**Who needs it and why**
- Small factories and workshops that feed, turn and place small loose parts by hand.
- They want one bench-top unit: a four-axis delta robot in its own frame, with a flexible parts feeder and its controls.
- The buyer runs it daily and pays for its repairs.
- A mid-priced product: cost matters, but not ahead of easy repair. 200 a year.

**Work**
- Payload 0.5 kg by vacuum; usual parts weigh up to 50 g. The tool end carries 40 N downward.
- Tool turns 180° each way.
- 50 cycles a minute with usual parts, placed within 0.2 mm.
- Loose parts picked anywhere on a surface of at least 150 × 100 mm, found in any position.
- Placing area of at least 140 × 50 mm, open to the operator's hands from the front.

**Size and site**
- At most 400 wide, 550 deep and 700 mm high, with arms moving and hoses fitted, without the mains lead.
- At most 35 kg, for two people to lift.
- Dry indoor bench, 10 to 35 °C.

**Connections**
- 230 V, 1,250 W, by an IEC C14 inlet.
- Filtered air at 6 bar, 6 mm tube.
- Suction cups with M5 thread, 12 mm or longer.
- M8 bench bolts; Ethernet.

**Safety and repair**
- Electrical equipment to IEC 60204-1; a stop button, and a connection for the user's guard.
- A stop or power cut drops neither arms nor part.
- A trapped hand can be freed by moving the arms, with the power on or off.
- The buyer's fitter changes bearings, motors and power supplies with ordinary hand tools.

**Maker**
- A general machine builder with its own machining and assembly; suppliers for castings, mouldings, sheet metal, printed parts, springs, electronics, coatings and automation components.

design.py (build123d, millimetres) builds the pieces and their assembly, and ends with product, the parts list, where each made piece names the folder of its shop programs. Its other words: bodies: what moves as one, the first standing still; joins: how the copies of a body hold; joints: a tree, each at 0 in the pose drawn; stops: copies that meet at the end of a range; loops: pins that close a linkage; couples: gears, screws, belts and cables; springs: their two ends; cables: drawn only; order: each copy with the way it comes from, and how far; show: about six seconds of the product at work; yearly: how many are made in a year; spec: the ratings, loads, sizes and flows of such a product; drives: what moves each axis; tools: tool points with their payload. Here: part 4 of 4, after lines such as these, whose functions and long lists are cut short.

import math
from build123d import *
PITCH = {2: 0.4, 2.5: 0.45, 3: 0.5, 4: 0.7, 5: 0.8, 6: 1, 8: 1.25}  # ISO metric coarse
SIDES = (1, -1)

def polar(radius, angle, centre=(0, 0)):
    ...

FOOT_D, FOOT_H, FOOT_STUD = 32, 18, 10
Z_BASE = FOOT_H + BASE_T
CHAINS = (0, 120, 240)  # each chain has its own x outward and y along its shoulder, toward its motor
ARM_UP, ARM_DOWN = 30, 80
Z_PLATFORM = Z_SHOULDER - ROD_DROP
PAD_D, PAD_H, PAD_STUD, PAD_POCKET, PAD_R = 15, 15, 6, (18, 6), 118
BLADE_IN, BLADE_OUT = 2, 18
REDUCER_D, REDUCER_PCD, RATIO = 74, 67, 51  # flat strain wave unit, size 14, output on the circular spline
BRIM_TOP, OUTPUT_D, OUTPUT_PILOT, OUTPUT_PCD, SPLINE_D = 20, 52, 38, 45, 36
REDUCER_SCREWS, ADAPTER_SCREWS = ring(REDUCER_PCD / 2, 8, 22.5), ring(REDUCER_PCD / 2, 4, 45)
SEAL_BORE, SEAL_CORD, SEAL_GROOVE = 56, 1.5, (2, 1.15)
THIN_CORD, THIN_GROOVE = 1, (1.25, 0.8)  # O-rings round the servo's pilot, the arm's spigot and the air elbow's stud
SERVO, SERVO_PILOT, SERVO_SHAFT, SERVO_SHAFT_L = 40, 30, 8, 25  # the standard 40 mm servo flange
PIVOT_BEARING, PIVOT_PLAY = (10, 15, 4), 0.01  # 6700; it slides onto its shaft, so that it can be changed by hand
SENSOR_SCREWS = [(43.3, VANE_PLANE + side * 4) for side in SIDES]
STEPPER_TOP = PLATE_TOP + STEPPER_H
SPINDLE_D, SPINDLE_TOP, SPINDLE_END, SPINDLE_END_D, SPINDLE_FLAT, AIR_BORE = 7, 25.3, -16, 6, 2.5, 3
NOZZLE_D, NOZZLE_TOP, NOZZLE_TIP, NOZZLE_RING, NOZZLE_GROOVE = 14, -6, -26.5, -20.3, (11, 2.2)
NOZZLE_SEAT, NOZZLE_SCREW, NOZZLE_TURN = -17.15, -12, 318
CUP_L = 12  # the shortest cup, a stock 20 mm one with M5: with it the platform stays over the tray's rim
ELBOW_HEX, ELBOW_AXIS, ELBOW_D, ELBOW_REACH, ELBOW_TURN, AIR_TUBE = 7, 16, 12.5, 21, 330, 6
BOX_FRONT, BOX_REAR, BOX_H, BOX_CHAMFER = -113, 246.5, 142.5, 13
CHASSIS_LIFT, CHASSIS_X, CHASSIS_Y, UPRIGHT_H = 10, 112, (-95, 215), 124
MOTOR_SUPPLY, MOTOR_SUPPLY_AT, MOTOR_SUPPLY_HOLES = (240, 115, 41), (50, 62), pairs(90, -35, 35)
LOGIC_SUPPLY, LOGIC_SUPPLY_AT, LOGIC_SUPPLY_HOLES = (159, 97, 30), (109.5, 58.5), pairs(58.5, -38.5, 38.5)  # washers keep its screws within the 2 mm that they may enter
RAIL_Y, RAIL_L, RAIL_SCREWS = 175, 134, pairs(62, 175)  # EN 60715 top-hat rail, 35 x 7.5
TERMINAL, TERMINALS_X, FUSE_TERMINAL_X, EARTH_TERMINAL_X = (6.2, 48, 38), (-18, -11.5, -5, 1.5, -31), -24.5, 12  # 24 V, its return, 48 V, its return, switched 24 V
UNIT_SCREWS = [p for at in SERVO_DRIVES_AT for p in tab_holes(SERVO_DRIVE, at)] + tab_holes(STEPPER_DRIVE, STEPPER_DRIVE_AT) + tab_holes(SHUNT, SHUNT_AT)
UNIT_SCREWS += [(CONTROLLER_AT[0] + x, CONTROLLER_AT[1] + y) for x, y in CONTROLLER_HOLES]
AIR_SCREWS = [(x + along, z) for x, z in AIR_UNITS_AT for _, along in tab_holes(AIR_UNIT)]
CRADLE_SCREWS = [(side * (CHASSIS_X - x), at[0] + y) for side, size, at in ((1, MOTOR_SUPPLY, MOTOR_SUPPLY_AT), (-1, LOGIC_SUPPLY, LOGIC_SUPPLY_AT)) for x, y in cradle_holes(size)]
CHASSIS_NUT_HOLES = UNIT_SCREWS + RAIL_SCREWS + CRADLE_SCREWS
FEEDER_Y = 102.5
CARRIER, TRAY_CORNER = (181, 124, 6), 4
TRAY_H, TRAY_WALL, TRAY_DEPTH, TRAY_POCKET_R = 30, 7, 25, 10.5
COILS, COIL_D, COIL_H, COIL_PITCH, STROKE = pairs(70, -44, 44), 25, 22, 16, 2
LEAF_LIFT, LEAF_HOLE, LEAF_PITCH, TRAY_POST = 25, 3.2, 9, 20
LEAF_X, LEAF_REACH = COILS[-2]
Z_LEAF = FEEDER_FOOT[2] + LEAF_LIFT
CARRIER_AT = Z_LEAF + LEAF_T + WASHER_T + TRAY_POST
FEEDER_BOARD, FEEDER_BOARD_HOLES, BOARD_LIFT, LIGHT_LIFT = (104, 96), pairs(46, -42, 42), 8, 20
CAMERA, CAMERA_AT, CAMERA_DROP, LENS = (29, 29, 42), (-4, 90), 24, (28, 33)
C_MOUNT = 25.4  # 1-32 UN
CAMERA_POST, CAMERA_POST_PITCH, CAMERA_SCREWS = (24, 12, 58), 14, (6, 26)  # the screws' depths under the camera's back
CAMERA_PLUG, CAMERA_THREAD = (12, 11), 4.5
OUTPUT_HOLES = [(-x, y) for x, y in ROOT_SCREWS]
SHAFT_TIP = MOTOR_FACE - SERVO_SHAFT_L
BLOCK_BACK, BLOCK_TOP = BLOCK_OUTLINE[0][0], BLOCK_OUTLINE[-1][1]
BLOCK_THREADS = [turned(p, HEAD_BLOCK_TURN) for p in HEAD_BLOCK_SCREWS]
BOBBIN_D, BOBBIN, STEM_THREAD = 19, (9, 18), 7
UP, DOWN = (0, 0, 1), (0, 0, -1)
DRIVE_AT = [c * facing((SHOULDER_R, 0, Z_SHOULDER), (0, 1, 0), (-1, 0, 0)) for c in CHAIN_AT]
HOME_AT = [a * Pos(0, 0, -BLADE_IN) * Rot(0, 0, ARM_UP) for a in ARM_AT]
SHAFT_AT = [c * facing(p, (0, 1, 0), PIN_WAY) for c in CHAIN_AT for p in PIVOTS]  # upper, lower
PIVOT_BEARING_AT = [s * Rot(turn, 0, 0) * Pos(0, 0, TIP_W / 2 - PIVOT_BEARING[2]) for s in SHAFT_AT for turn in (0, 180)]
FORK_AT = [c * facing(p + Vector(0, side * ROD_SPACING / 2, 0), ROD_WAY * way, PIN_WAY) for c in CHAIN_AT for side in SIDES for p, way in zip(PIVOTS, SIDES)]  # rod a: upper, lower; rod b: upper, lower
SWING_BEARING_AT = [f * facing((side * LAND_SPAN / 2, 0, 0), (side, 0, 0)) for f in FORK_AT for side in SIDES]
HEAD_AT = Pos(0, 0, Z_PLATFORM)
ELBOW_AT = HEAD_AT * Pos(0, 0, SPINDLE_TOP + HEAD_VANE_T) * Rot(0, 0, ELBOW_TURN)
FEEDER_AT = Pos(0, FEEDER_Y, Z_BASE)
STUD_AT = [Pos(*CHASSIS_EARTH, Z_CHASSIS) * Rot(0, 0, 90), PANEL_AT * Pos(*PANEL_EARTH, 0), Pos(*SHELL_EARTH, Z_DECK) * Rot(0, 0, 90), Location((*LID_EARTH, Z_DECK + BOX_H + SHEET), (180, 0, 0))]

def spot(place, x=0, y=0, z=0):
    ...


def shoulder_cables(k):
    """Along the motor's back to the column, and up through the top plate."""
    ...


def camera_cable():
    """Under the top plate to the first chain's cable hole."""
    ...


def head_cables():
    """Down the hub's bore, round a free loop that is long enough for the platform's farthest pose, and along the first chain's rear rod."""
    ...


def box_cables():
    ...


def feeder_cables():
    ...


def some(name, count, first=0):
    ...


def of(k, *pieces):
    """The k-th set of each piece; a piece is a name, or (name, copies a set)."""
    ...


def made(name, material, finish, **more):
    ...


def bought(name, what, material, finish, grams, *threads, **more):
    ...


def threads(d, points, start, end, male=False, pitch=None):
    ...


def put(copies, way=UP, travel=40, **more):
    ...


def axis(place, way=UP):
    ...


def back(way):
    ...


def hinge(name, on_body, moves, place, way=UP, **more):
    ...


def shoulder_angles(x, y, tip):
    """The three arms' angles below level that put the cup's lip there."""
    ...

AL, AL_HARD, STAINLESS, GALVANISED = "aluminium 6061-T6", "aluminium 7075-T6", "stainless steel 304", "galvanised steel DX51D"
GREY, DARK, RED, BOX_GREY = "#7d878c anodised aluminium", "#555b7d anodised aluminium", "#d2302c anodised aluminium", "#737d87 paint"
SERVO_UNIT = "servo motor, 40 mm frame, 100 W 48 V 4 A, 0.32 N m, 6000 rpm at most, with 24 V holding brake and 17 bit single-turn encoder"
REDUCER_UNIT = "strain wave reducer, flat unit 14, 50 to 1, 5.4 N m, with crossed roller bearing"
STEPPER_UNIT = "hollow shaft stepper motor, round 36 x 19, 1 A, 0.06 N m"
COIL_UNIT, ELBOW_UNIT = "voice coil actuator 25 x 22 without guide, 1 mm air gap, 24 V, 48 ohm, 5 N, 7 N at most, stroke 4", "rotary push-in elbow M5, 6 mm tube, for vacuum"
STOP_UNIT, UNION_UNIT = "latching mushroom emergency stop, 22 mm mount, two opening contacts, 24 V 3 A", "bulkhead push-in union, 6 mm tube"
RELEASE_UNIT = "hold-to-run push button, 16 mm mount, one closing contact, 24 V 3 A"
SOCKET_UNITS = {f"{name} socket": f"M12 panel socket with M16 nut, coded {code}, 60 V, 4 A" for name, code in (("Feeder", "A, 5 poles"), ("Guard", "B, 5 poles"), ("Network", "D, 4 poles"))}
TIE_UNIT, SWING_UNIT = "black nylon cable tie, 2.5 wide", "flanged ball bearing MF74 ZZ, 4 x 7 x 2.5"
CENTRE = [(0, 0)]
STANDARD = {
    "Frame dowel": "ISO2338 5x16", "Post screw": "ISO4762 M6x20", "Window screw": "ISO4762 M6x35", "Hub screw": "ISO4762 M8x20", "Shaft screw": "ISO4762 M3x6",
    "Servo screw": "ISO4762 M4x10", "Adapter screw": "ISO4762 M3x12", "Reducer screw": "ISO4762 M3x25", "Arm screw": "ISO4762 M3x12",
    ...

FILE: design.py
PIECES = {
    **made("Base plate", AL, DARK), **made("Right post", AL, GREY), **made("Left post", AL, GREY), **made("Top plate", AL, GREY), **made("Hub", AL, DARK), **made("Motor adapter", AL, "aluminium"),
    **made("Upper arm", AL_HARD, RED), **made("Cross shaft", AL_HARD, RED), **made("Fork", AL_HARD, RED), **made("Platform", AL_HARD, RED),
    **made("Swing pin", "stainless steel 303", "stainless steel"), **made("Home block", AL, "aluminium"), **made("Home vane", STAINLESS, "stainless steel"),
    **made("Nozzle holder", "brass C360", "brass"), **made("Head vane", AL, "aluminium"), **made("Sensor block", AL, "aluminium"), **made("Camera post", AL, GREY),
    **made("Feeder foot", AL, GREY), **made("Feeder wall", AL, GREY), **made("Feeder cover", "aluminium 5052-H32", GREY), **made("Carrier", AL, GREY),
    **made("Tray", "acetal (POM)", "white plastic"), **made("Tray spring", "stainless spring steel 301", "stainless steel", flexible=True),
    **made("Feeder board", "FR4", "green"), **made("Light board", "FR4", "white"), **made("IO board", "FR4", "green"),
    **made("Shell", "steel DC01", BOX_GREY), **made("Lid", "steel DC01", BOX_GREY), **made("Rear panel", "steel DC01", BOX_GREY), **made("Chassis", GALVANISED, "zinc steel"),
    **made("Motor supply cradle", GALVANISED, "zinc steel"), **made("Logic supply cradle", GALVANISED, "zinc steel"),
    **{name: {"bought": what, "finish": "black steel" if name == "Adapter screw" else "stainless steel"} for name, what in STANDARD.items()},
    **{name: {"bought": f"ORING {size}", "finish": "black rubber"} for name, size in (
        ("Adapter seal", f"{SEAL_BORE}x{SEAL_CORD}"), ("Servo seal", f"{SERVO_PILOT}x{THIN_CORD}"), ("Arm seal", f"{OUTPUT_PILOT}x{THIN_CORD}"), ("Elbow seal", f"5x{THIN_CORD}"), ("Nozzle ring", "11x2"), ("Nozzle seal", "3x1.5"))},
    **bought("Foot", "polyurethane foot with stud 32 x 18, M6 x 10, 40 kg", "TPU", "#a39650 rubber", 22, threads(6, CENTRE, 0, FOOT_STUD, True)),
    **bought("Stop pad", "polyurethane buffer with stud 15 x 15, M4 x 6, 70 Shore A, 110 N/mm", "TPU", "#7d878c rubber", 5, threads(4, CENTRE, 0, PAD_STUD, True)),
    **bought("Camera", "machine vision camera 29 x 29 x 42, 1/1.8 inch, C mount, USB 3, 5 V 3 W, with angled plug", "aluminium", "black paint", 80, threads(C_MOUNT, CENTRE, -CAMERA[2], 4.5 - CAMERA[2], pitch=C_MOUNT / 32),
             [{"male": False, "d": 3, "pitch": PITCH[3], "from": [0, CAMERA[1] / 2, -z], "to": [0, CAMERA[1] / 2 - CAMERA_THREAD, -z]} for z in CAMERA_SCREWS]),
    **bought("Lens", "C mount lens, 8 mm, f 2.8", "aluminium", "black paint", 55, threads(C_MOUNT, CENTRE, 0, 4, True, C_MOUNT / 32)),
    **bought("Release button body", RELEASE_UNIT, STAINLESS, "stainless steel", 13.7, threads(16, CENTRE, 0, -15, True, 1)), **bought("Release button head", RELEASE_UNIT, STAINLESS, "stainless steel", 2.3),
    **bought("Release button nut", RELEASE_UNIT, "brass", "nickel", 2.4, threads(16, CENTRE, 0, 3, pitch=1)),
    **bought("Reducer bearing ring", REDUCER_UNIT, "bearing steel", "bright steel", 135, threads(3, ADAPTER_SCREWS, BLADE_OUT, BLADE_OUT - 7)),
    **bought("Reducer lip seal", REDUCER_UNIT, "rubber", "black rubber", 1), **bought("Flexspline", REDUCER_UNIT, "alloy steel", "bright steel", 40),
    **bought("Circular spline", REDUCER_UNIT, "alloy steel", "grey steel", 120, threads(3, OUTPUT_HOLES, 0, 7)), **bought("Wave generator", REDUCER_UNIT, "bearing steel", "bright steel", 36),
    **bought("Arm dowel", "diamond locating pin 3 x 8, hardened, shank 3 m6, head 2.97 with 0.8 lands", "steel", "bright steel", 0.4),
    **bought("Key", "parallel key DIN 6885 A 3 x 3 x 10", "steel", "bright steel", 0.7),
    **bought("Servo flange", SERVO_UNIT, "aluminium", "#2a2d36 paint", 22), **bought("Servo housing", SERVO_UNIT, "aluminium", "#0c0c10 paint", 62), **bought("Servo stator", SERVO_UNIT, "copper", "copper", 170),
    **bought("Servo brake", SERVO_UNIT, "steel", "#0c0c10 paint", 125), **bought("Servo encoder", SERVO_UNIT, "pbt", "#1a2030 plastic", 30), **bought("Servo cap screw", SERVO_UNIT, "steel", "bright steel", 0.4),
    **bought("Servo grub screw", SERVO_UNIT, "steel", "bright steel", 0.03), **bought("Servo bearing", SERVO_UNIT, "bearing steel", "bright steel", 4), **bought("Servo rotor", SERVO_UNIT, "steel", "bright steel", 95, threads(3, CENTRE, SHAFT_TIP, SHAFT_TIP + 6.5)),
    **bought("Home sensor", "slot photo sensor, 5 mm gap, 24 V", "pbt", "#b9bcc8 plastic", 2, [{"male": False, "d": 2, "pitch": PITCH[2], "from": [BLOCK_BACK, y, z], "to": [BLOCK_BACK - 6, y, z]} for y, z in SENSOR_SCREWS]),
    **bought("Pivot bearing inner ring", "ball bearing 6700 ZZ, 10 x 15 x 4", "bearing steel", "bright steel", 0.6), **bought("Pivot bearing outer ring", "ball bearing 6700 ZZ, 10 x 15 x 4", "bearing steel", "bright steel", 1.3),
    **bought("Swing bearing inner ring", SWING_UNIT, "bearing steel", "bright steel", 0.1), **bought("Swing bearing outer ring", SWING_UNIT, "bearing steel", "bright steel", 0.25),
    **bought("Pivot shim", "precision shim ring 10 x 12 x 0.2", "steel", "bright steel", 0.05),
    **bought("Rod", "carbon fibre tube 8 x 6, cut to 208 and cross-drilled", "carbon fibre", "#1b1e28 plastic", 7.1), **bought("Rod cable tie", TIE_UNIT, "pa66", "black plastic", 0.2),
    **bought("Bundle cable tie", TIE_UNIT + ", round cables and tube", "pa66", "black plastic", 0.2), **bought("Loop cable tie", TIE_UNIT + ", round two cables", "pa66", "black plastic", 0.2),
    **bought("Head motor stator", STEPPER_UNIT, "steel", "#14171d paint", 58, threads(2, BLOCK_THREADS, STEPPER_TOP, STEPPER_TOP - 5.5)),
    **bought("Head motor rotor", STEPPER_UNIT, "steel", "bright steel", 20, threads(5, CENTRE, SPINDLE_TOP, SPINDLE_TOP - 6)), **bought("Head sensor", "slot photo sensor, 2.8 mm gap, 24 V, with plug", "pbt", "white plastic", 0.8),
    **bought("Rotary elbow stud", ELBOW_UNIT, "brass", "nickel", 4, threads(5, CENTRE, 0, -4.5, True)), **bought("Rotary elbow body", ELBOW_UNIT, "pbt", "white plastic", 4), **bought("Rotary elbow collar", ELBOW_UNIT, "pom", "#6fa8f0 plastic", 0.3),
    **bought("Voice coil case", COIL_UNIT, "steel", "black steel", 45, threads(3, [(0, side * COIL_PITCH / 2) for side in SIDES], 0, 6)),
    **bought("Voice coil mover", COIL_UNIT, "copper", "bright steel", 15, threads(3, CENTRE, LEAF_LIFT, LEAF_LIFT - STEM_THREAD)),
    **{key: value for name, d, length, stud, grams in (("Board standoff", 3, BOARD_LIFT, 6, 1.8), ("Light standoff", 3, LIGHT_LIFT, 6, 4.4), ("Spring standoff", 3, LEAF_LIFT, 6, 5.5), ("Tray post", 3, TRAY_POST, 6, 4.4), ("Chassis standoff", 4, CHASSIS_LIFT, 8, 3.6))
       for key, value in bought(name, f"male-female hexagon standoff M{d} x {length:g} + {stud}, brass", "brass", "brass", grams, threads(d, CENTRE, 0, -stud, True), threads(d, CENTRE, length, length - min(length - 1.5, 8))).items()},
    **bought("Rod pin", "spring pin ISO 8752, 2 x 8, stainless", "stainless steel", "stainless steel", 0.1), **bought("Earth lock washer", "toothed lock washer DIN 6798 A, M4", "steel", "zinc steel", 0.1),
    **bought("Feeder grommet", "rubber cord grip grommet for a 10 x 10 notch, 5 mm cable", "rubber", "black rubber", 0.8),
    **bought("Grommet", "split rubber grommet for a 25 mm hole, 25 x 19, 1.5 mm panel", "rubber", "black rubber", 2.6), **bought("Panel grommet", "rubber grommet for a 10 mm hole, 10 x 7, 1.5 mm panel", "rubber", "black rubber", 0.6),
    **bought("Head cord grip", "split rubber cord grip grommet for a 20 mm hole, with bores for 6.5, 6 and 3 mm", "rubber", "black rubber", 2.5),
    **bought("Head lead plug", "keyed in-line plug and socket, 4 poles, 2 A, 7 across", "pa66", "black plastic", 1.2),
    **bought("Motor supply", "enclosed power supply 48 V 1000 W, 21 A, 240 x 115 x 41", "aluminium", "aluminium", 1740, threads(4, MOTOR_SUPPLY_HOLES, 0, 5)),
    **bought("Logic supply", "enclosed power supply 24 V 150 W, 6.5 A, 159 x 97 x 30", "aluminium", "aluminium", 480, threads(3, LOGIC_SUPPLY_HOLES, 0, 4)),
    **bought("Servo drive", "EtherCAT servo drive 48 V, 5 A, 15 A peak, with safe torque off", "aluminium", "black paint", 230), **bought("Stepper drive", "EtherCAT stepper drive 24 V, 2 A", "aluminium", "black paint", 110),
    **bought("Shunt regulator", "shunt regulator 48 V, clamps at 53 V, with its 25 W resistor", "aluminium", "black paint", 110),
    **bought("Controller", "fanless EtherCAT motion and vision controller 24 V 25 W", "aluminium", "dark grey paint", 380),
    **bought("Air valve", "solenoid valve 3/2, 24 V 1 W, open at rest, 6 mm tube", "aluminium", "grey plastic", 40), **bought("Ejector", "vacuum ejector, 0.7 mm nozzle, with silencer, 6 mm tube", "pbt", "black plastic", 25),
    **bought("Vacuum filter", "vacuum filter with vacuum switch 24 V, 6 mm tube", "pc", "white plastic", 30), **bought("Rail", "top-hat rail EN 60715, 35 x 7.5, 134 long", "steel", "zinc steel", 50),
    **bought("Breaker", "circuit breaker, two poles, C10, 230 V, for a 35 mm rail", "pa66", "white plastic", 200), **bought("Safety relay", "safety relay 24 V, two channels, 4 contacts 6 A, for a 35 mm rail", "pa66", "yellow plastic", 150),
    **bought("Terminal", "distribution terminal block, eight clamps, 24 A, for a 35 mm rail", "pa66", "grey plastic", 14), **bought("Fuse terminal", "fuse terminal block with a 5 x 20 fuse, T3.15 A, for a 35 mm rail", "pa66", "black plastic", 14),
    **bought("Earth terminal", "earth terminal block, eight clamps, for a 35 mm rail", "pa66", "green plastic", 20), **bought("Earth ring terminal", "ring terminal M4, 2.5 mm2", "copper", "tin", 1),
    **bought("Mains inlet", "IEC appliance inlet with switch and fuse, C14, 10 A, snap-in, 1.5 mm", "pa6", "black plastic", 28),
    **bought("Fan", "axial fan 60 x 60 x 25, 24 V 2 W, 38 m3/h", "pbt", "black plastic", 64),
    **bought("Stop button body", STOP_UNIT, "pa6", "yellow plastic", 14, threads(22, CENTRE, 0, -15, True, 1.5)), **bought("Stop button head", STOP_UNIT, "pa6", "red plastic", 9), **bought("Stop button nut", STOP_UNIT, "pa6", "grey plastic", 4, threads(22, CENTRE, 0, 6, pitch=1.5)),
    **bought("Stop button contacts", STOP_UNIT, "pa6", "grey plastic", 28),
    **{key: value for name, unit in SOCKET_UNITS.items() for key, value in {
        **bought(name, unit, "brass", "nickel", 21, threads(16, CENTRE, 0, -15, True, 1.5), threads(12, CENTRE, 4, -5, pitch=1)), **bought(f"{name} nut", unit, "brass", "nickel", 3, threads(16, CENTRE, 0, 3, pitch=1.5))}.items()},
    **bought("Feeder plug", "circular connector plug M12 A, 5 pins, angled, 4 A", "pa66", "black plastic", 16, threads(12, CENTRE, 4, -4.5, True, 1)),
    **bought("Air union", UNION_UNIT, "brass", "nickel", 16, threads(12, CENTRE, 0, -20, True, 1)), **bought("Air union nut", UNION_UNIT, "brass", "nickel", 4, threads(12, CENTRE, 0, 4, pitch=1))}

X_WAY, Y_WAY = (1, 0, 0), (0, 1, 0)
SERVO_SET = ("Servo flange", "Servo housing", "Servo stator", "Servo brake", "Servo encoder", ("Servo cap screw", 2), ("Servo grub screw", 2), ("Servo bearing", 2), "Servo rotor")
REDUCER_SET = ("Reducer bearing ring", "Reducer lip seal", "Flexspline", "Circular spline")
bodies, joints, loops, couples, joins, drives = {"frame": ["Base plate-1"]}, [], [], [], [], []
hub_steps, motor_steps, lug_steps, rod_steps, groups = [put("Hub-1")], [], [put("Platform-1")], [], []

for k in range(len(CHAINS)):
    n, motor_side = k + 1, axis(DRIVE_AT[k])
    arm, rotor, shafts, rods = f"arm {n}", f"rotor {n}", (f"elbow shaft {n}", f"wrist shaft {n}"), (f"rod {n}a", f"rod {n}b")
    bodies[arm] = of(k, "Upper arm", "Circular spline", "Arm dowel", "Arm seal", ("Arm screw", 10), "Home vane", ("Vane screw", 2)) + of(2 * k, ("Pivot bearing outer ring", 2), ("Keeper screw", 4))
    bodies[rotor] = of(k, "Servo rotor", "Wave generator", "Key", "Shaft screw")
    joints += [hinge(f"shoulder {n}", "frame", arm, DRIVE_AT[k], range=[-ARM_UP, ARM_DOWN]), hinge(f"motor {n}", "frame", rotor, DRIVE_AT[k]), hinge(f"elbow {n}", arm, shafts[0], SHAFT_AT[2 * k])]
    # The passive joints work through 80 degrees of pitch and 40 degrees of swing each way; the closed loops limit them, so they list no range
    joints += [hinge(f"swing {n}{'ab'[r]}", shafts[0], rods[r], FORK_AT[4 * k + 2 * r], X_WAY) for r in (0, 1)] + [hinge(f"wrist swing {n}", rods[0], shafts[1], FORK_AT[4 * k + 1], X_WAY)]
    loops.append({"between": [rods[1], shafts[1]], "at": list(spot(FORK_AT[4 * k + 3])), "axis": axis(FORK_AT[4 * k + 3], X_WAY)})
    if k == 0:
        joints.append(hinge("platform pitch", shafts[1], "platform", SHAFT_AT[1]))
    else:
        loops += [{"between": [shafts[1], "platform"], "at": list(spot(PIVOT_BEARING_AT[4 * k + 2 + b], z=PIVOT_BEARING[2] / 2)), "axis": motor_side} for b in (0, 1)]
    couples.append({"follows": f"motor {n}", "drive": f"shoulder {n}", "ratio": RATIO, "between": of(k, "Wave generator", "Circular spline"), "unit": True})
    drives.append({"joint": f"shoulder {n}", "by": of(k, "Servo stator", "Servo rotor"), "rated": 5.4, "peak": 18, "speed": 700, "brake": True})
    joins += [[*of(k, "Arm dowel", "Upper arm"), "press"]]

    for end in (0, 1):  # a cross shaft with its two bearings, and the screws that keep them
        s = 2 * k + end
        bodies[shafts[end]] = of(s, "Cross shaft", ("Pivot shim", 2), ("Pivot bearing inner ring", 2)) + [c for r in (0, 1) for c in of(4 * k + 2 * r + end, "Swing pin", "Swing screw", ("Swing bearing inner ring", 2))]
        groups.append({"group": shafts[end], "steps": [put(of(s, "Cross shaft"))] + [
            put(of(2 * s + b, *rings), axis(PIVOT_BEARING_AT[2 * s + b]), 30) for b in (0, 1) for rings in (["Pivot shim"], ["Pivot bearing inner ring", "Pivot bearing outer ring"])]})
    pivot = lambda s: [put(f"@{shafts[s % 2]}", motor_side, 46), put(of(2 * s, ("Keeper screw", 2)), motor_side, 8), put(of(2 * s + 1, ("Keeper screw", 2)), back(motor_side), 8)]
    lug_steps += pivot(2 * k + 1)

    for r in (0, 1):  # a rod: forks bonded and pinned into the tube; the bearings go in when the forks are on their tongues
        t = 2 * k + r
        bodies[rods[r]] = of(t, "Rod", ("Fork", 2), ("Rod pin", 2), ("Swing bearing outer ring", 4))
        steps, pins = [put(of(t, "Rod"))], []
        for f in (2 * t, 2 * t + 1):
            joins += [[*of(f, "Fork"), *of(t, "Rod"), "glue"], [*of(f, "Rod pin", "Fork"), "press"]]
            steps += [put(of(f, "Fork"), axis(FORK_AT[f], DOWN), 20), put(of(f, "Rod pin"), motor_side, 10)]
            aside = [SIDES[r] * 150 * v for v in motor_side]
            away = [[SIDES[r] * 5 * v for v in motor_side], [0, 0, 30], aside]
            pins += [{"put": of(b, "Swing bearing inner ring", "Swing bearing outer ring"), "path": [[6 * v for v in axis(SWING_BEARING_AT[b])], *way]} for b, way in ((2 * f, [aside]), (2 * f + 1, away))]
            pins += [{"put": of(f, "Swing pin"), "path": [[-13 * v for v in axis(FORK_AT[f], X_WAY)], *away]}, put(of(f, "Swing screw"), axis(FORK_AT[f], X_WAY), 8)]
        groups.append({"group": rods[r], "steps": steps})
        slide = [SIDES[r] * 12 * v for v in motor_side]
        rod_steps += [{"put": [f"@{rods[r]}"], "path": [slide, [40 * v for v in axis(FORK_AT[2 * t], X_WAY)]]}] + pins

    groups += [
        {"group": f"drive {n}", "steps": [put(of(k, *SERVO_SET)), put(of(k, "Servo seal"), back(motor_side), 30), put(of(k, "Motor adapter"), back(motor_side)), put(of(k, ("Servo screw", 2)), motor_side, 15), put(of(k, "Key"), UP, 5), put(of(k, "Wave generator"), back(motor_side), 20),
                                          put(of(k, "Shaft screw"), back(motor_side), 10), put(of(k, "Adapter seal"), back(motor_side), 25)]},
        {"group": arm, "steps": [put(of(k, "Upper arm")), put(of(k, "Arm dowel"), motor_side, 10), put(of(k, "Arm seal"), motor_side, 15), *pivot(2 * k)]},
        {"group": f"home switch {n}", "steps": [put(of(k, "Home block")), put(of(k, "Home sensor"), back(axis(HOME_AT[k], X_WAY)), 10), put(of(k, ("Home sensor screw", 2)), axis(HOME_AT[k], X_WAY), 8)]}]

    motor_steps += [put(f"@drive {n}", motor_side, 60), put(of(k, ("Adapter screw", 4)), motor_side, 100), put(of(k, ("Reducer screw", 8)), motor_side, 100)]
    hub_steps += [put(of(k, *REDUCER_SET), motor_side, 60), put(of(k, ("Ring screw", 2)), motor_side, 20), put(f"@{arm}", back(motor_side), 16), put(of(k, ("Arm screw", 10)), back(motor_side), 16), put(of(k, "Home vane"), back(motor_side), 10),
                  put(of(k, ("Vane screw", 2)), back(motor_side), 18), put(f"@home switch {n}", back(motor_side), 20), put(of(k, "Block screw", "Sunk block screw"), back(motor_side), 14)]

TILT = round(math.degrees(STROKE / (LEAF_X + BOBBIN_D / 2)), 1)  # there the bobbins meet their stops
ELBOW_SET = of(0, "Rotary elbow stud", "Rotary elbow body", "Rotary elbow collar")
bodies["rod 1a"] += of(0, ("Rod cable tie", 2), "Head lead plug")
bodies["platform"] = of(0, "Platform", "Head motor stator", ("Head motor screw", 4), "Sensor block", ("Sensor block screw", 2), "Head sensor", ("Head sensor screw", 2)) + [c for k in (1, 3, 5) for c in of(k, ("Pivot bearing outer ring", 2), ("Keeper screw", 4))]
bodies["spindle"] = of(0, "Head motor rotor", "Nozzle holder", "Nozzle screw", "Nozzle ring", "Nozzle seal", "Head vane", "Elbow seal", "Rotary elbow stud")
bodies["elbow body"] = ELBOW_SET[1:]
bodies["tray"] = of(0, "Carrier", "Tray", ("Voice coil mover", 4), ("Tray post", 4), ("Carrier screw", 4), ("Tray screw", 4)) + some("Spring washer", 4, 4)
# The air elbow's body turns freely on its stud, and its tube holds it back
joints += [hinge("axis 4", "platform", "spindle", HEAD_AT, range=[-180, 180]), hinge("swivel", "spindle", "elbow body", ELBOW_AT, slack=True),
           {"name": "shake", "type": "turn-slide", "on": "frame", "moves": "tray", "at": list(spot(FEEDER_AT, z=Z_LEAF)), "axis": list(UP), "about": list(Y_WAY), "range": {"slide": [-STROKE, STROKE], "turn": [-TILT, TILT]}}]
# In phase the four voice coils flip and spread the parts; rocked against the lift, they convey them. Near 29 Hz they reach the whole stroke.
drives += [{"joint": "axis 4", "by": of(0, "Head motor stator", "Head motor rotor"), "rated": 0.04, "peak": 0.06, "speed": 1800},
           {"joint": "shake.slide", "with": "shake.turn", "by": of(0, "Voice coil case", "Voice coil mover"), "rated": 20, "peak": 28, "speed": 200},
           {"joint": "shake.turn", "with": "shake.slide", "by": of(1, "Voice coil case", "Voice coil mover"), "rated": 1.4, "peak": 1.9, "speed": 160}]
joins += [[c, "Base plate-1", "press"] for c in some("Frame dowel", 4)] + [[c, "Top plate-1", "press"] for c in some("Frame dowel", 5, 4)]
CHASSIS_NUTS, RAIL_UNITS = some("Clinch nut", len(CHASSIS_NUT_HOLES), 10), of(0, "Breaker", "Safety relay", ("Terminal", len(TERMINALS_X)), "Fuse terminal", "Earth terminal")
PANEL_NUTS = some("Clinch nut", len(AIR_SCREWS), 10 + len(CHASSIS_NUTS))
joins += [[c, "Shell-1", "press"] for c in some("Clinch nut", 10)] + [[c, "Chassis-1", "press"] for c in some("Clinch standoff", 4) + CHASSIS_NUTS] + [[c, "Rear panel-1", "press"] for c in PANEL_NUTS]
joins += [[stud, sheet, "press"] for stud, sheet in zip(some("Earth stud", 4), of(0, "Chassis", "Rear panel", "Shell", "Lid"))]
joins += [[c, "Rear panel-1", "snap"] for c in of(0, "Mains inlet", "Panel grommet")] + [[c, "Chassis-1", "snap"] for c in of(0, "Head cord grip", ("Grommet", 3))]
joins += [[c, "Rail-1", "snap"] for c in RAIL_UNITS] + [[c, "Rod-1", "tie"] for c in some("Rod cable tie", 2)] + [["Rod cable tie-2", "Head lead plug-1", "tie"]]

FRONT, BEHIND, LEFT, RIGHT = (0, -1, 0), Y_WAY, (-1, 0, 0), X_WAY


def earthing(k, *detour):
    way = axis(STUD_AT[k])
    return [put(of(k, "Earth stud"), back(way), 15)] + [{"put": of(k, piece), "path": [[15 * v for v in way], *detour]} for piece in ("Earth ring terminal", "Earth lock washer", "Earth nut")]


groups += [
    {"group": "nozzle", "steps": [put("Nozzle holder-1"), put("Nozzle seal-1", UP, 15), put("Nozzle ring-1", DOWN, 10)]},
    {"group": "head", "steps": lug_steps + [
        put(of(0, "Head motor stator", "Head motor rotor"), UP, 30), put(some("Head motor screw", 4), UP, 28), put("Sensor block-1", UP, 15), put(some("Sensor block screw", 2), UP, 12), put("Head sensor-1", UP, 15), put(some("Head sensor screw", 2), UP, 15),
        put("Head vane-1", UP, 15), put("Elbow seal-1", UP, 15), put(ELBOW_SET, UP, 15), put("@nozzle", DOWN, 15), put("Nozzle screw-1", (*polar(1, NOZZLE_TURN), 0), 8)]},
    {"group": "robot", "steps": hub_steps + motor_steps + rod_steps[:5] + [put("@head", back(axis(DRIVE_AT[0])), 60)] + rod_steps[5:]},
    {"group": "feeder", "steps": [
        put("Feeder foot-1"), *[put(of(k, "Voice coil case", "Voice coil mover")) for k in range(4)], put(some("Coil screw", 8), DOWN, 15), put(some("Board standoff", 4)), put("Feeder board-1"), put(some("Light standoff", 4)),
        put(some("Spring standoff", 4)), put(some("Tray spring", 2)), put(some("Spring washer", 8)), put(some("Spring screw", 4)), put(some("Tray post", 4)), put("Light board-1"), put(some("Board screw", 4)),
        put(some("Feeder wall", 2), UP, 60), put(some("Wall screw", 4)), put("Feeder cover-1", FRONT), put(some("Cover screw", 4), FRONT), put("Feeder grommet-1", UP, 60), put("Feeder cover-2", UP, 60), put(some("Cover screw", 4, 4), BEHIND),
        put("Carrier-1"), put(some("Carrier screw", 4)), put("Tray-1"), put(some("Tray screw", 4))]},

    {"group": "shell", "steps": [put("Shell-1"), *[{"put": [c], "path": [[0, 0, -10], [-side * 30, 0, 0], [0, 0, 30]]} for c, side in zip(some("Clinch nut", 6), 3 * SIDES)], put(some("Clinch nut", 4, 6), FRONT, 10), *earthing(2, [-30, 0, 0], [0, 0, BOX_H]),
                                 put(of(0, "Stop button body", "Stop button head"), LEFT, 25), {"put": ["Stop button nut-1"], "path": [[30, 0, 0], [0, 0, BOX_H]]}]},
    {"group": "lid", "steps": [put("Lid-1"), *earthing(3)]},
    {"group": "chassis", "steps": [
        put("Chassis-1"), put(some("Clinch standoff", 4), LEFT, 12), put(CHASSIS_NUTS, DOWN, 10), *earthing(0),
        put(of(0, ("Servo drive", 3), "Stepper drive", "Shunt regulator", "Controller", "Rail"), UP, 130), put(some("Unit screw", len(UNIT_SCREWS + RAIL_SCREWS)), UP, 130), put(RAIL_UNITS, UP, 130),
        {"put": ["IO board-1"], "path": [[5, 0, 0], [0, 0, 90]]}, put(some("Board screw", 4, 4), RIGHT)]},
    {"group": "motor supply", "steps": [put("Motor supply cradle-1"), put("Motor supply-1", LEFT), put(some("Motor supply screw", 4), RIGHT)]},
    {"group": "logic supply", "steps": [put("Logic supply cradle-1"), put("Logic supply-1", RIGHT), put(some("Logic supply washer", 4), LEFT), put(some("Logic supply screw", 4), LEFT)]},
    {"group": "camera", "steps": [put("Camera post-1"), put("Camera-1", FRONT), put(some("Camera screw", 2), BEHIND), put("Lens-1", DOWN)]},
    {"group": "rear panel", "steps": [
        put("Rear panel-1"), put(PANEL_NUTS, FRONT, 10), *earthing(1), put("Mains inlet-1", BEHIND), put("Fan-1", FRONT), *[put(nut, side, 15) for nut, side in zip(some("Fan nut", 4), 2 * (RIGHT, LEFT))], put(some("Fan screw", 4), BEHIND),
        put(of(0, *SOCKET_UNITS, "Air union", "Panel grommet"), BEHIND), put(of(0, *[f"{name} nut" for name in SOCKET_UNITS], "Air union nut"), FRONT, 55),
        put(of(0, "Air valve", "Ejector", "Vacuum filter"), BEHIND), put(some("Air unit screw", len(AIR_SCREWS)), BEHIND, 50)]}]
order = groups + [
    put("Base plate-1"), put(some("Foot", 4), DOWN, 15), put(some("Frame dowel", 4)), put(of(0, "Right post", "Left post")), put(some("Post screw", 4), DOWN, 30), put(some("Window screw", 2)),
    {"group": "top plate", "steps": [put("Top plate-1"), put(some("Frame dowel", 5, 4), DOWN), put(some("Stop pad", 3), DOWN), put(of(0, "Release button body", "Release button head"), DOWN, 50), put("Release button nut-1")]},
    put("@top plate"), put(some("Post screw", 8, 4)), {"put": ["@robot"], "path": [[0, 0, -20], [0, -320, 0]]}, put(some("Hub screw", 3)), put("@camera", BEHIND, 200), put(some("Camera post screw", 2)),
    put("Head lead plug-1", UP, 20), {"put": of(0, ("Rod cable tie", 2), ("Bundle cable tie", 2), "Loop cable tie"), "in_place": "tied"},
    put("@feeder", FRONT, 260), put(some("Feeder screw", 4)),
    put("@shell"), put(some("Box screw", 8), UP, 20), put("Earth ring terminal-5"), put("Earth lock washer-5"), put("Earth screw-1"), put(some("Chassis standoff", 5)), put("@chassis", UP, 150), put(some("Chassis screw", 5), UP, 150),
    put(of(0, ("Grommet", 3), "Head cord grip"), UP, 150), {"put": ["Stop button contacts-1"], "path": [[25, 0, 0], [0, 0, 150]]}, put("@motor supply", UP, 150), put("@logic supply", UP, 150), put(some("Cradle screw", len(CRADLE_SCREWS)), UP, 150),
    put("@rear panel", BEHIND, 60), put(some("Box screw", 2, 8), UP, 10), put(some("Box screw", 4, 10), BEHIND), put("Feeder plug-1", BEHIND), put("@lid"), put(some("Box screw", 6, 14))]

TRAY_FLOOR = Z_BASE + CARRIER_AT + CARRIER[2] + TRAY_H - TRAY_DEPTH
NOZZLE_END = Z_PLATFORM + NOZZLE_TIP
SAFE, PART_T = NOZZLE_END - CUP_L, 2


def go(x, y, tip, turn, seconds):
    return {"move": {**shoulder_angles(x, y, tip), "axis 4": turn, "swivel": -turn}, "seconds": seconds}


def cycle(pick, place, turn):
    """Pick a part from the tray, turn it, and set it on the base's fixture holes."""
    return [go(*pick, SAFE, -turn, 0.4), go(*pick, TRAY_FLOOR + PART_T, -turn, 0.3), go(*pick, SAFE, -turn, 0.3), go(place[0], place[1] / 2, SAFE, 0, 0.4), go(*place, Z_BASE + PART_T, turn, 0.5), go(place[0], place[1] / 2, SAFE, turn, 0.4)]


product = {
    "name": "Desktop delta robot with frame and flexible feeder",
    "yearly": 200,
    "pieces": PIECES, "bodies": bodies, "joins": joins, "joints": joints, "loops": loops, "couples": couples, "drives": drives,
    "stops": [{"joint": "shake.slide", "at": side * STROKE, "between": of(0, "Voice coil mover", "Voice coil case")} for side in SIDES],
    "springs": [{"copy": f"Tray spring-{k + 1}", "from": ["frame", list(spot(FEEDER_AT, side * LEAF_X, 0, Z_LEAF))], "to": ["tray", list(spot(FEEDER_AT, side * LEAF_X, LEAF_REACH, Z_LEAF))]} for k, side in enumerate(SIDES)],
    # The controller keeps the tool out of the tray's rear right corner, where the platform would reach the right post, and off the base behind y = -35, where the rear rods would reach the tray.
    # It holds every rod within 40 degrees of swing (the forks' slots end at 47), and slows each arm toward its upper limit. The tool point is the lip of the user's cup.
    "tools": [{"on": "Nozzle holder-1", "at": [0, 0, SAFE], "payload_kg": 0.5}],
    # Rails and what they feed:
    #   230 V, 5.5 A at most: inlet with switch and a T6.3 A fuse > two-pole breaker > both supplies.
    #   Earth: inlet > chassis stud > earth terminal > one wire each to rear panel, shell, lid, top plate and both supplies.
    #   48 V, 21 A, motor supply > 2.5 mm2 > terminals > three servo drives (5 A, 15 A peak) > 6.5 mm power cables > servos (4 A, limited to 6.5 A: 18 N m at the arm; 19.5 A for all three);
    #     6 mm encoder cables return to the drives; the shunt regulator burns the 5 J that a stop from full speed gives back.
    #     In steady work the three 100 W servos draw 375 W at most, and the supply loses 30 W into the fan's air.
    #   24 V, 6.5 A, logic supply > terminals > controller 1.2 A (it feeds the camera over its USB cable), safety relay 0.1 A,
    #     IO board 1.2 A > three brakes (cores of the power cables), air valve, fan; three home sensors, the head's sensor and the vacuum switch > IO board > controller.
    #   Switched 24 V, 3.2 A of the same supply: safety relay > fifth terminal > stepper drive 1 A > 6.5 mm cable through the hub > plug on the rod > head motor,
    #     and > fuse terminal > feeder socket 2.2 A, with three command lines from the controller > feeder board > four voice coils and the light board.
    #   Stop: the button's two contacts and the guard socket > safety relay. Two of its contacts open the servo drives' safe torque off, one the IO board's brake rail, and one the switched 24 V.
    #     The user's guard switch or light curtain plugs into the guard socket; after a stop the controller waits for a new start command, and homes axis 4.
    #   Release: while its button is held, the IO board opens the three brakes past relay and controller, and the arms can be moved by hand.
    #   Plugs: only leads with the same pin-out share one (JST). IO board: supply VH 2, brakes XH 2, sensors XH 3, stop XH 4, valve and fan PH 2, release PH 3.
    #     Feeder board: supply XH 5, coils XH 2, and PH 2 at both ends of the light's lead.
    #   Bus: Ethernet socket > controller > EtherCAT through the three servo drives to the stepper drive.
    #   Air, 6 bar, filtered and dry: valve > ejector, both outside the box; its vacuum > filter > union > clear tube > rotary elbow > hollow shaft > nozzle. The valve is open at rest, so a stop drops no part.
    #     The holder takes an M5 cup of CUP_L or longer. At 0.8 bar a stock 20 mm cup holds 14 N, for parts to 50 g at 6 g. The rated 0.5 kg takes a 50 mm cup on an M5 adapter:
    #     88 N against 34 N on a lift at 6 g, and 41 N of friction against 20 N sideways, where the controller allows it 4 g.
    "cables": [c for k in range(len(CHAINS)) for c in shoulder_cables(k)] + [camera_cable()] + head_cables() + box_cables() + feeder_cables(),
    "order": order,
    "show": [{"move": {"shake.slide": lift * STROKE / 2, "shake.turn": rock * TILT / 2}, "seconds": 0.12} for lift, rock in ((1, 0), (-1, 0), (0, 1), (0, -1), (0, 0))]
    + cycle((-60, FEEDER_Y + 30), (70, -60), 90) + cycle((65, FEEDER_Y - 40), (-70, -60), -120) + [go(0, 0, SAFE, 0, 0.4)],
    "spec": {
        "grams": 25000,
        "volts": 230, "watts": 1250,
        "loads": [{"on": "Nozzle holder-1", "newtons": 40, "way": list(DOWN), "at": [0, 0, NOZZLE_END]}],
        "flows": [{"of": "air", "bar": 0.8, "in": [0, 0, NOZZLE_END + 1], "out": list(spot(ELBOW_AT, ELBOW_REACH - 1, 0, ELBOW_AXIS)), "bore": 2}]},  # vacuum, from the nozzle to the tube
}
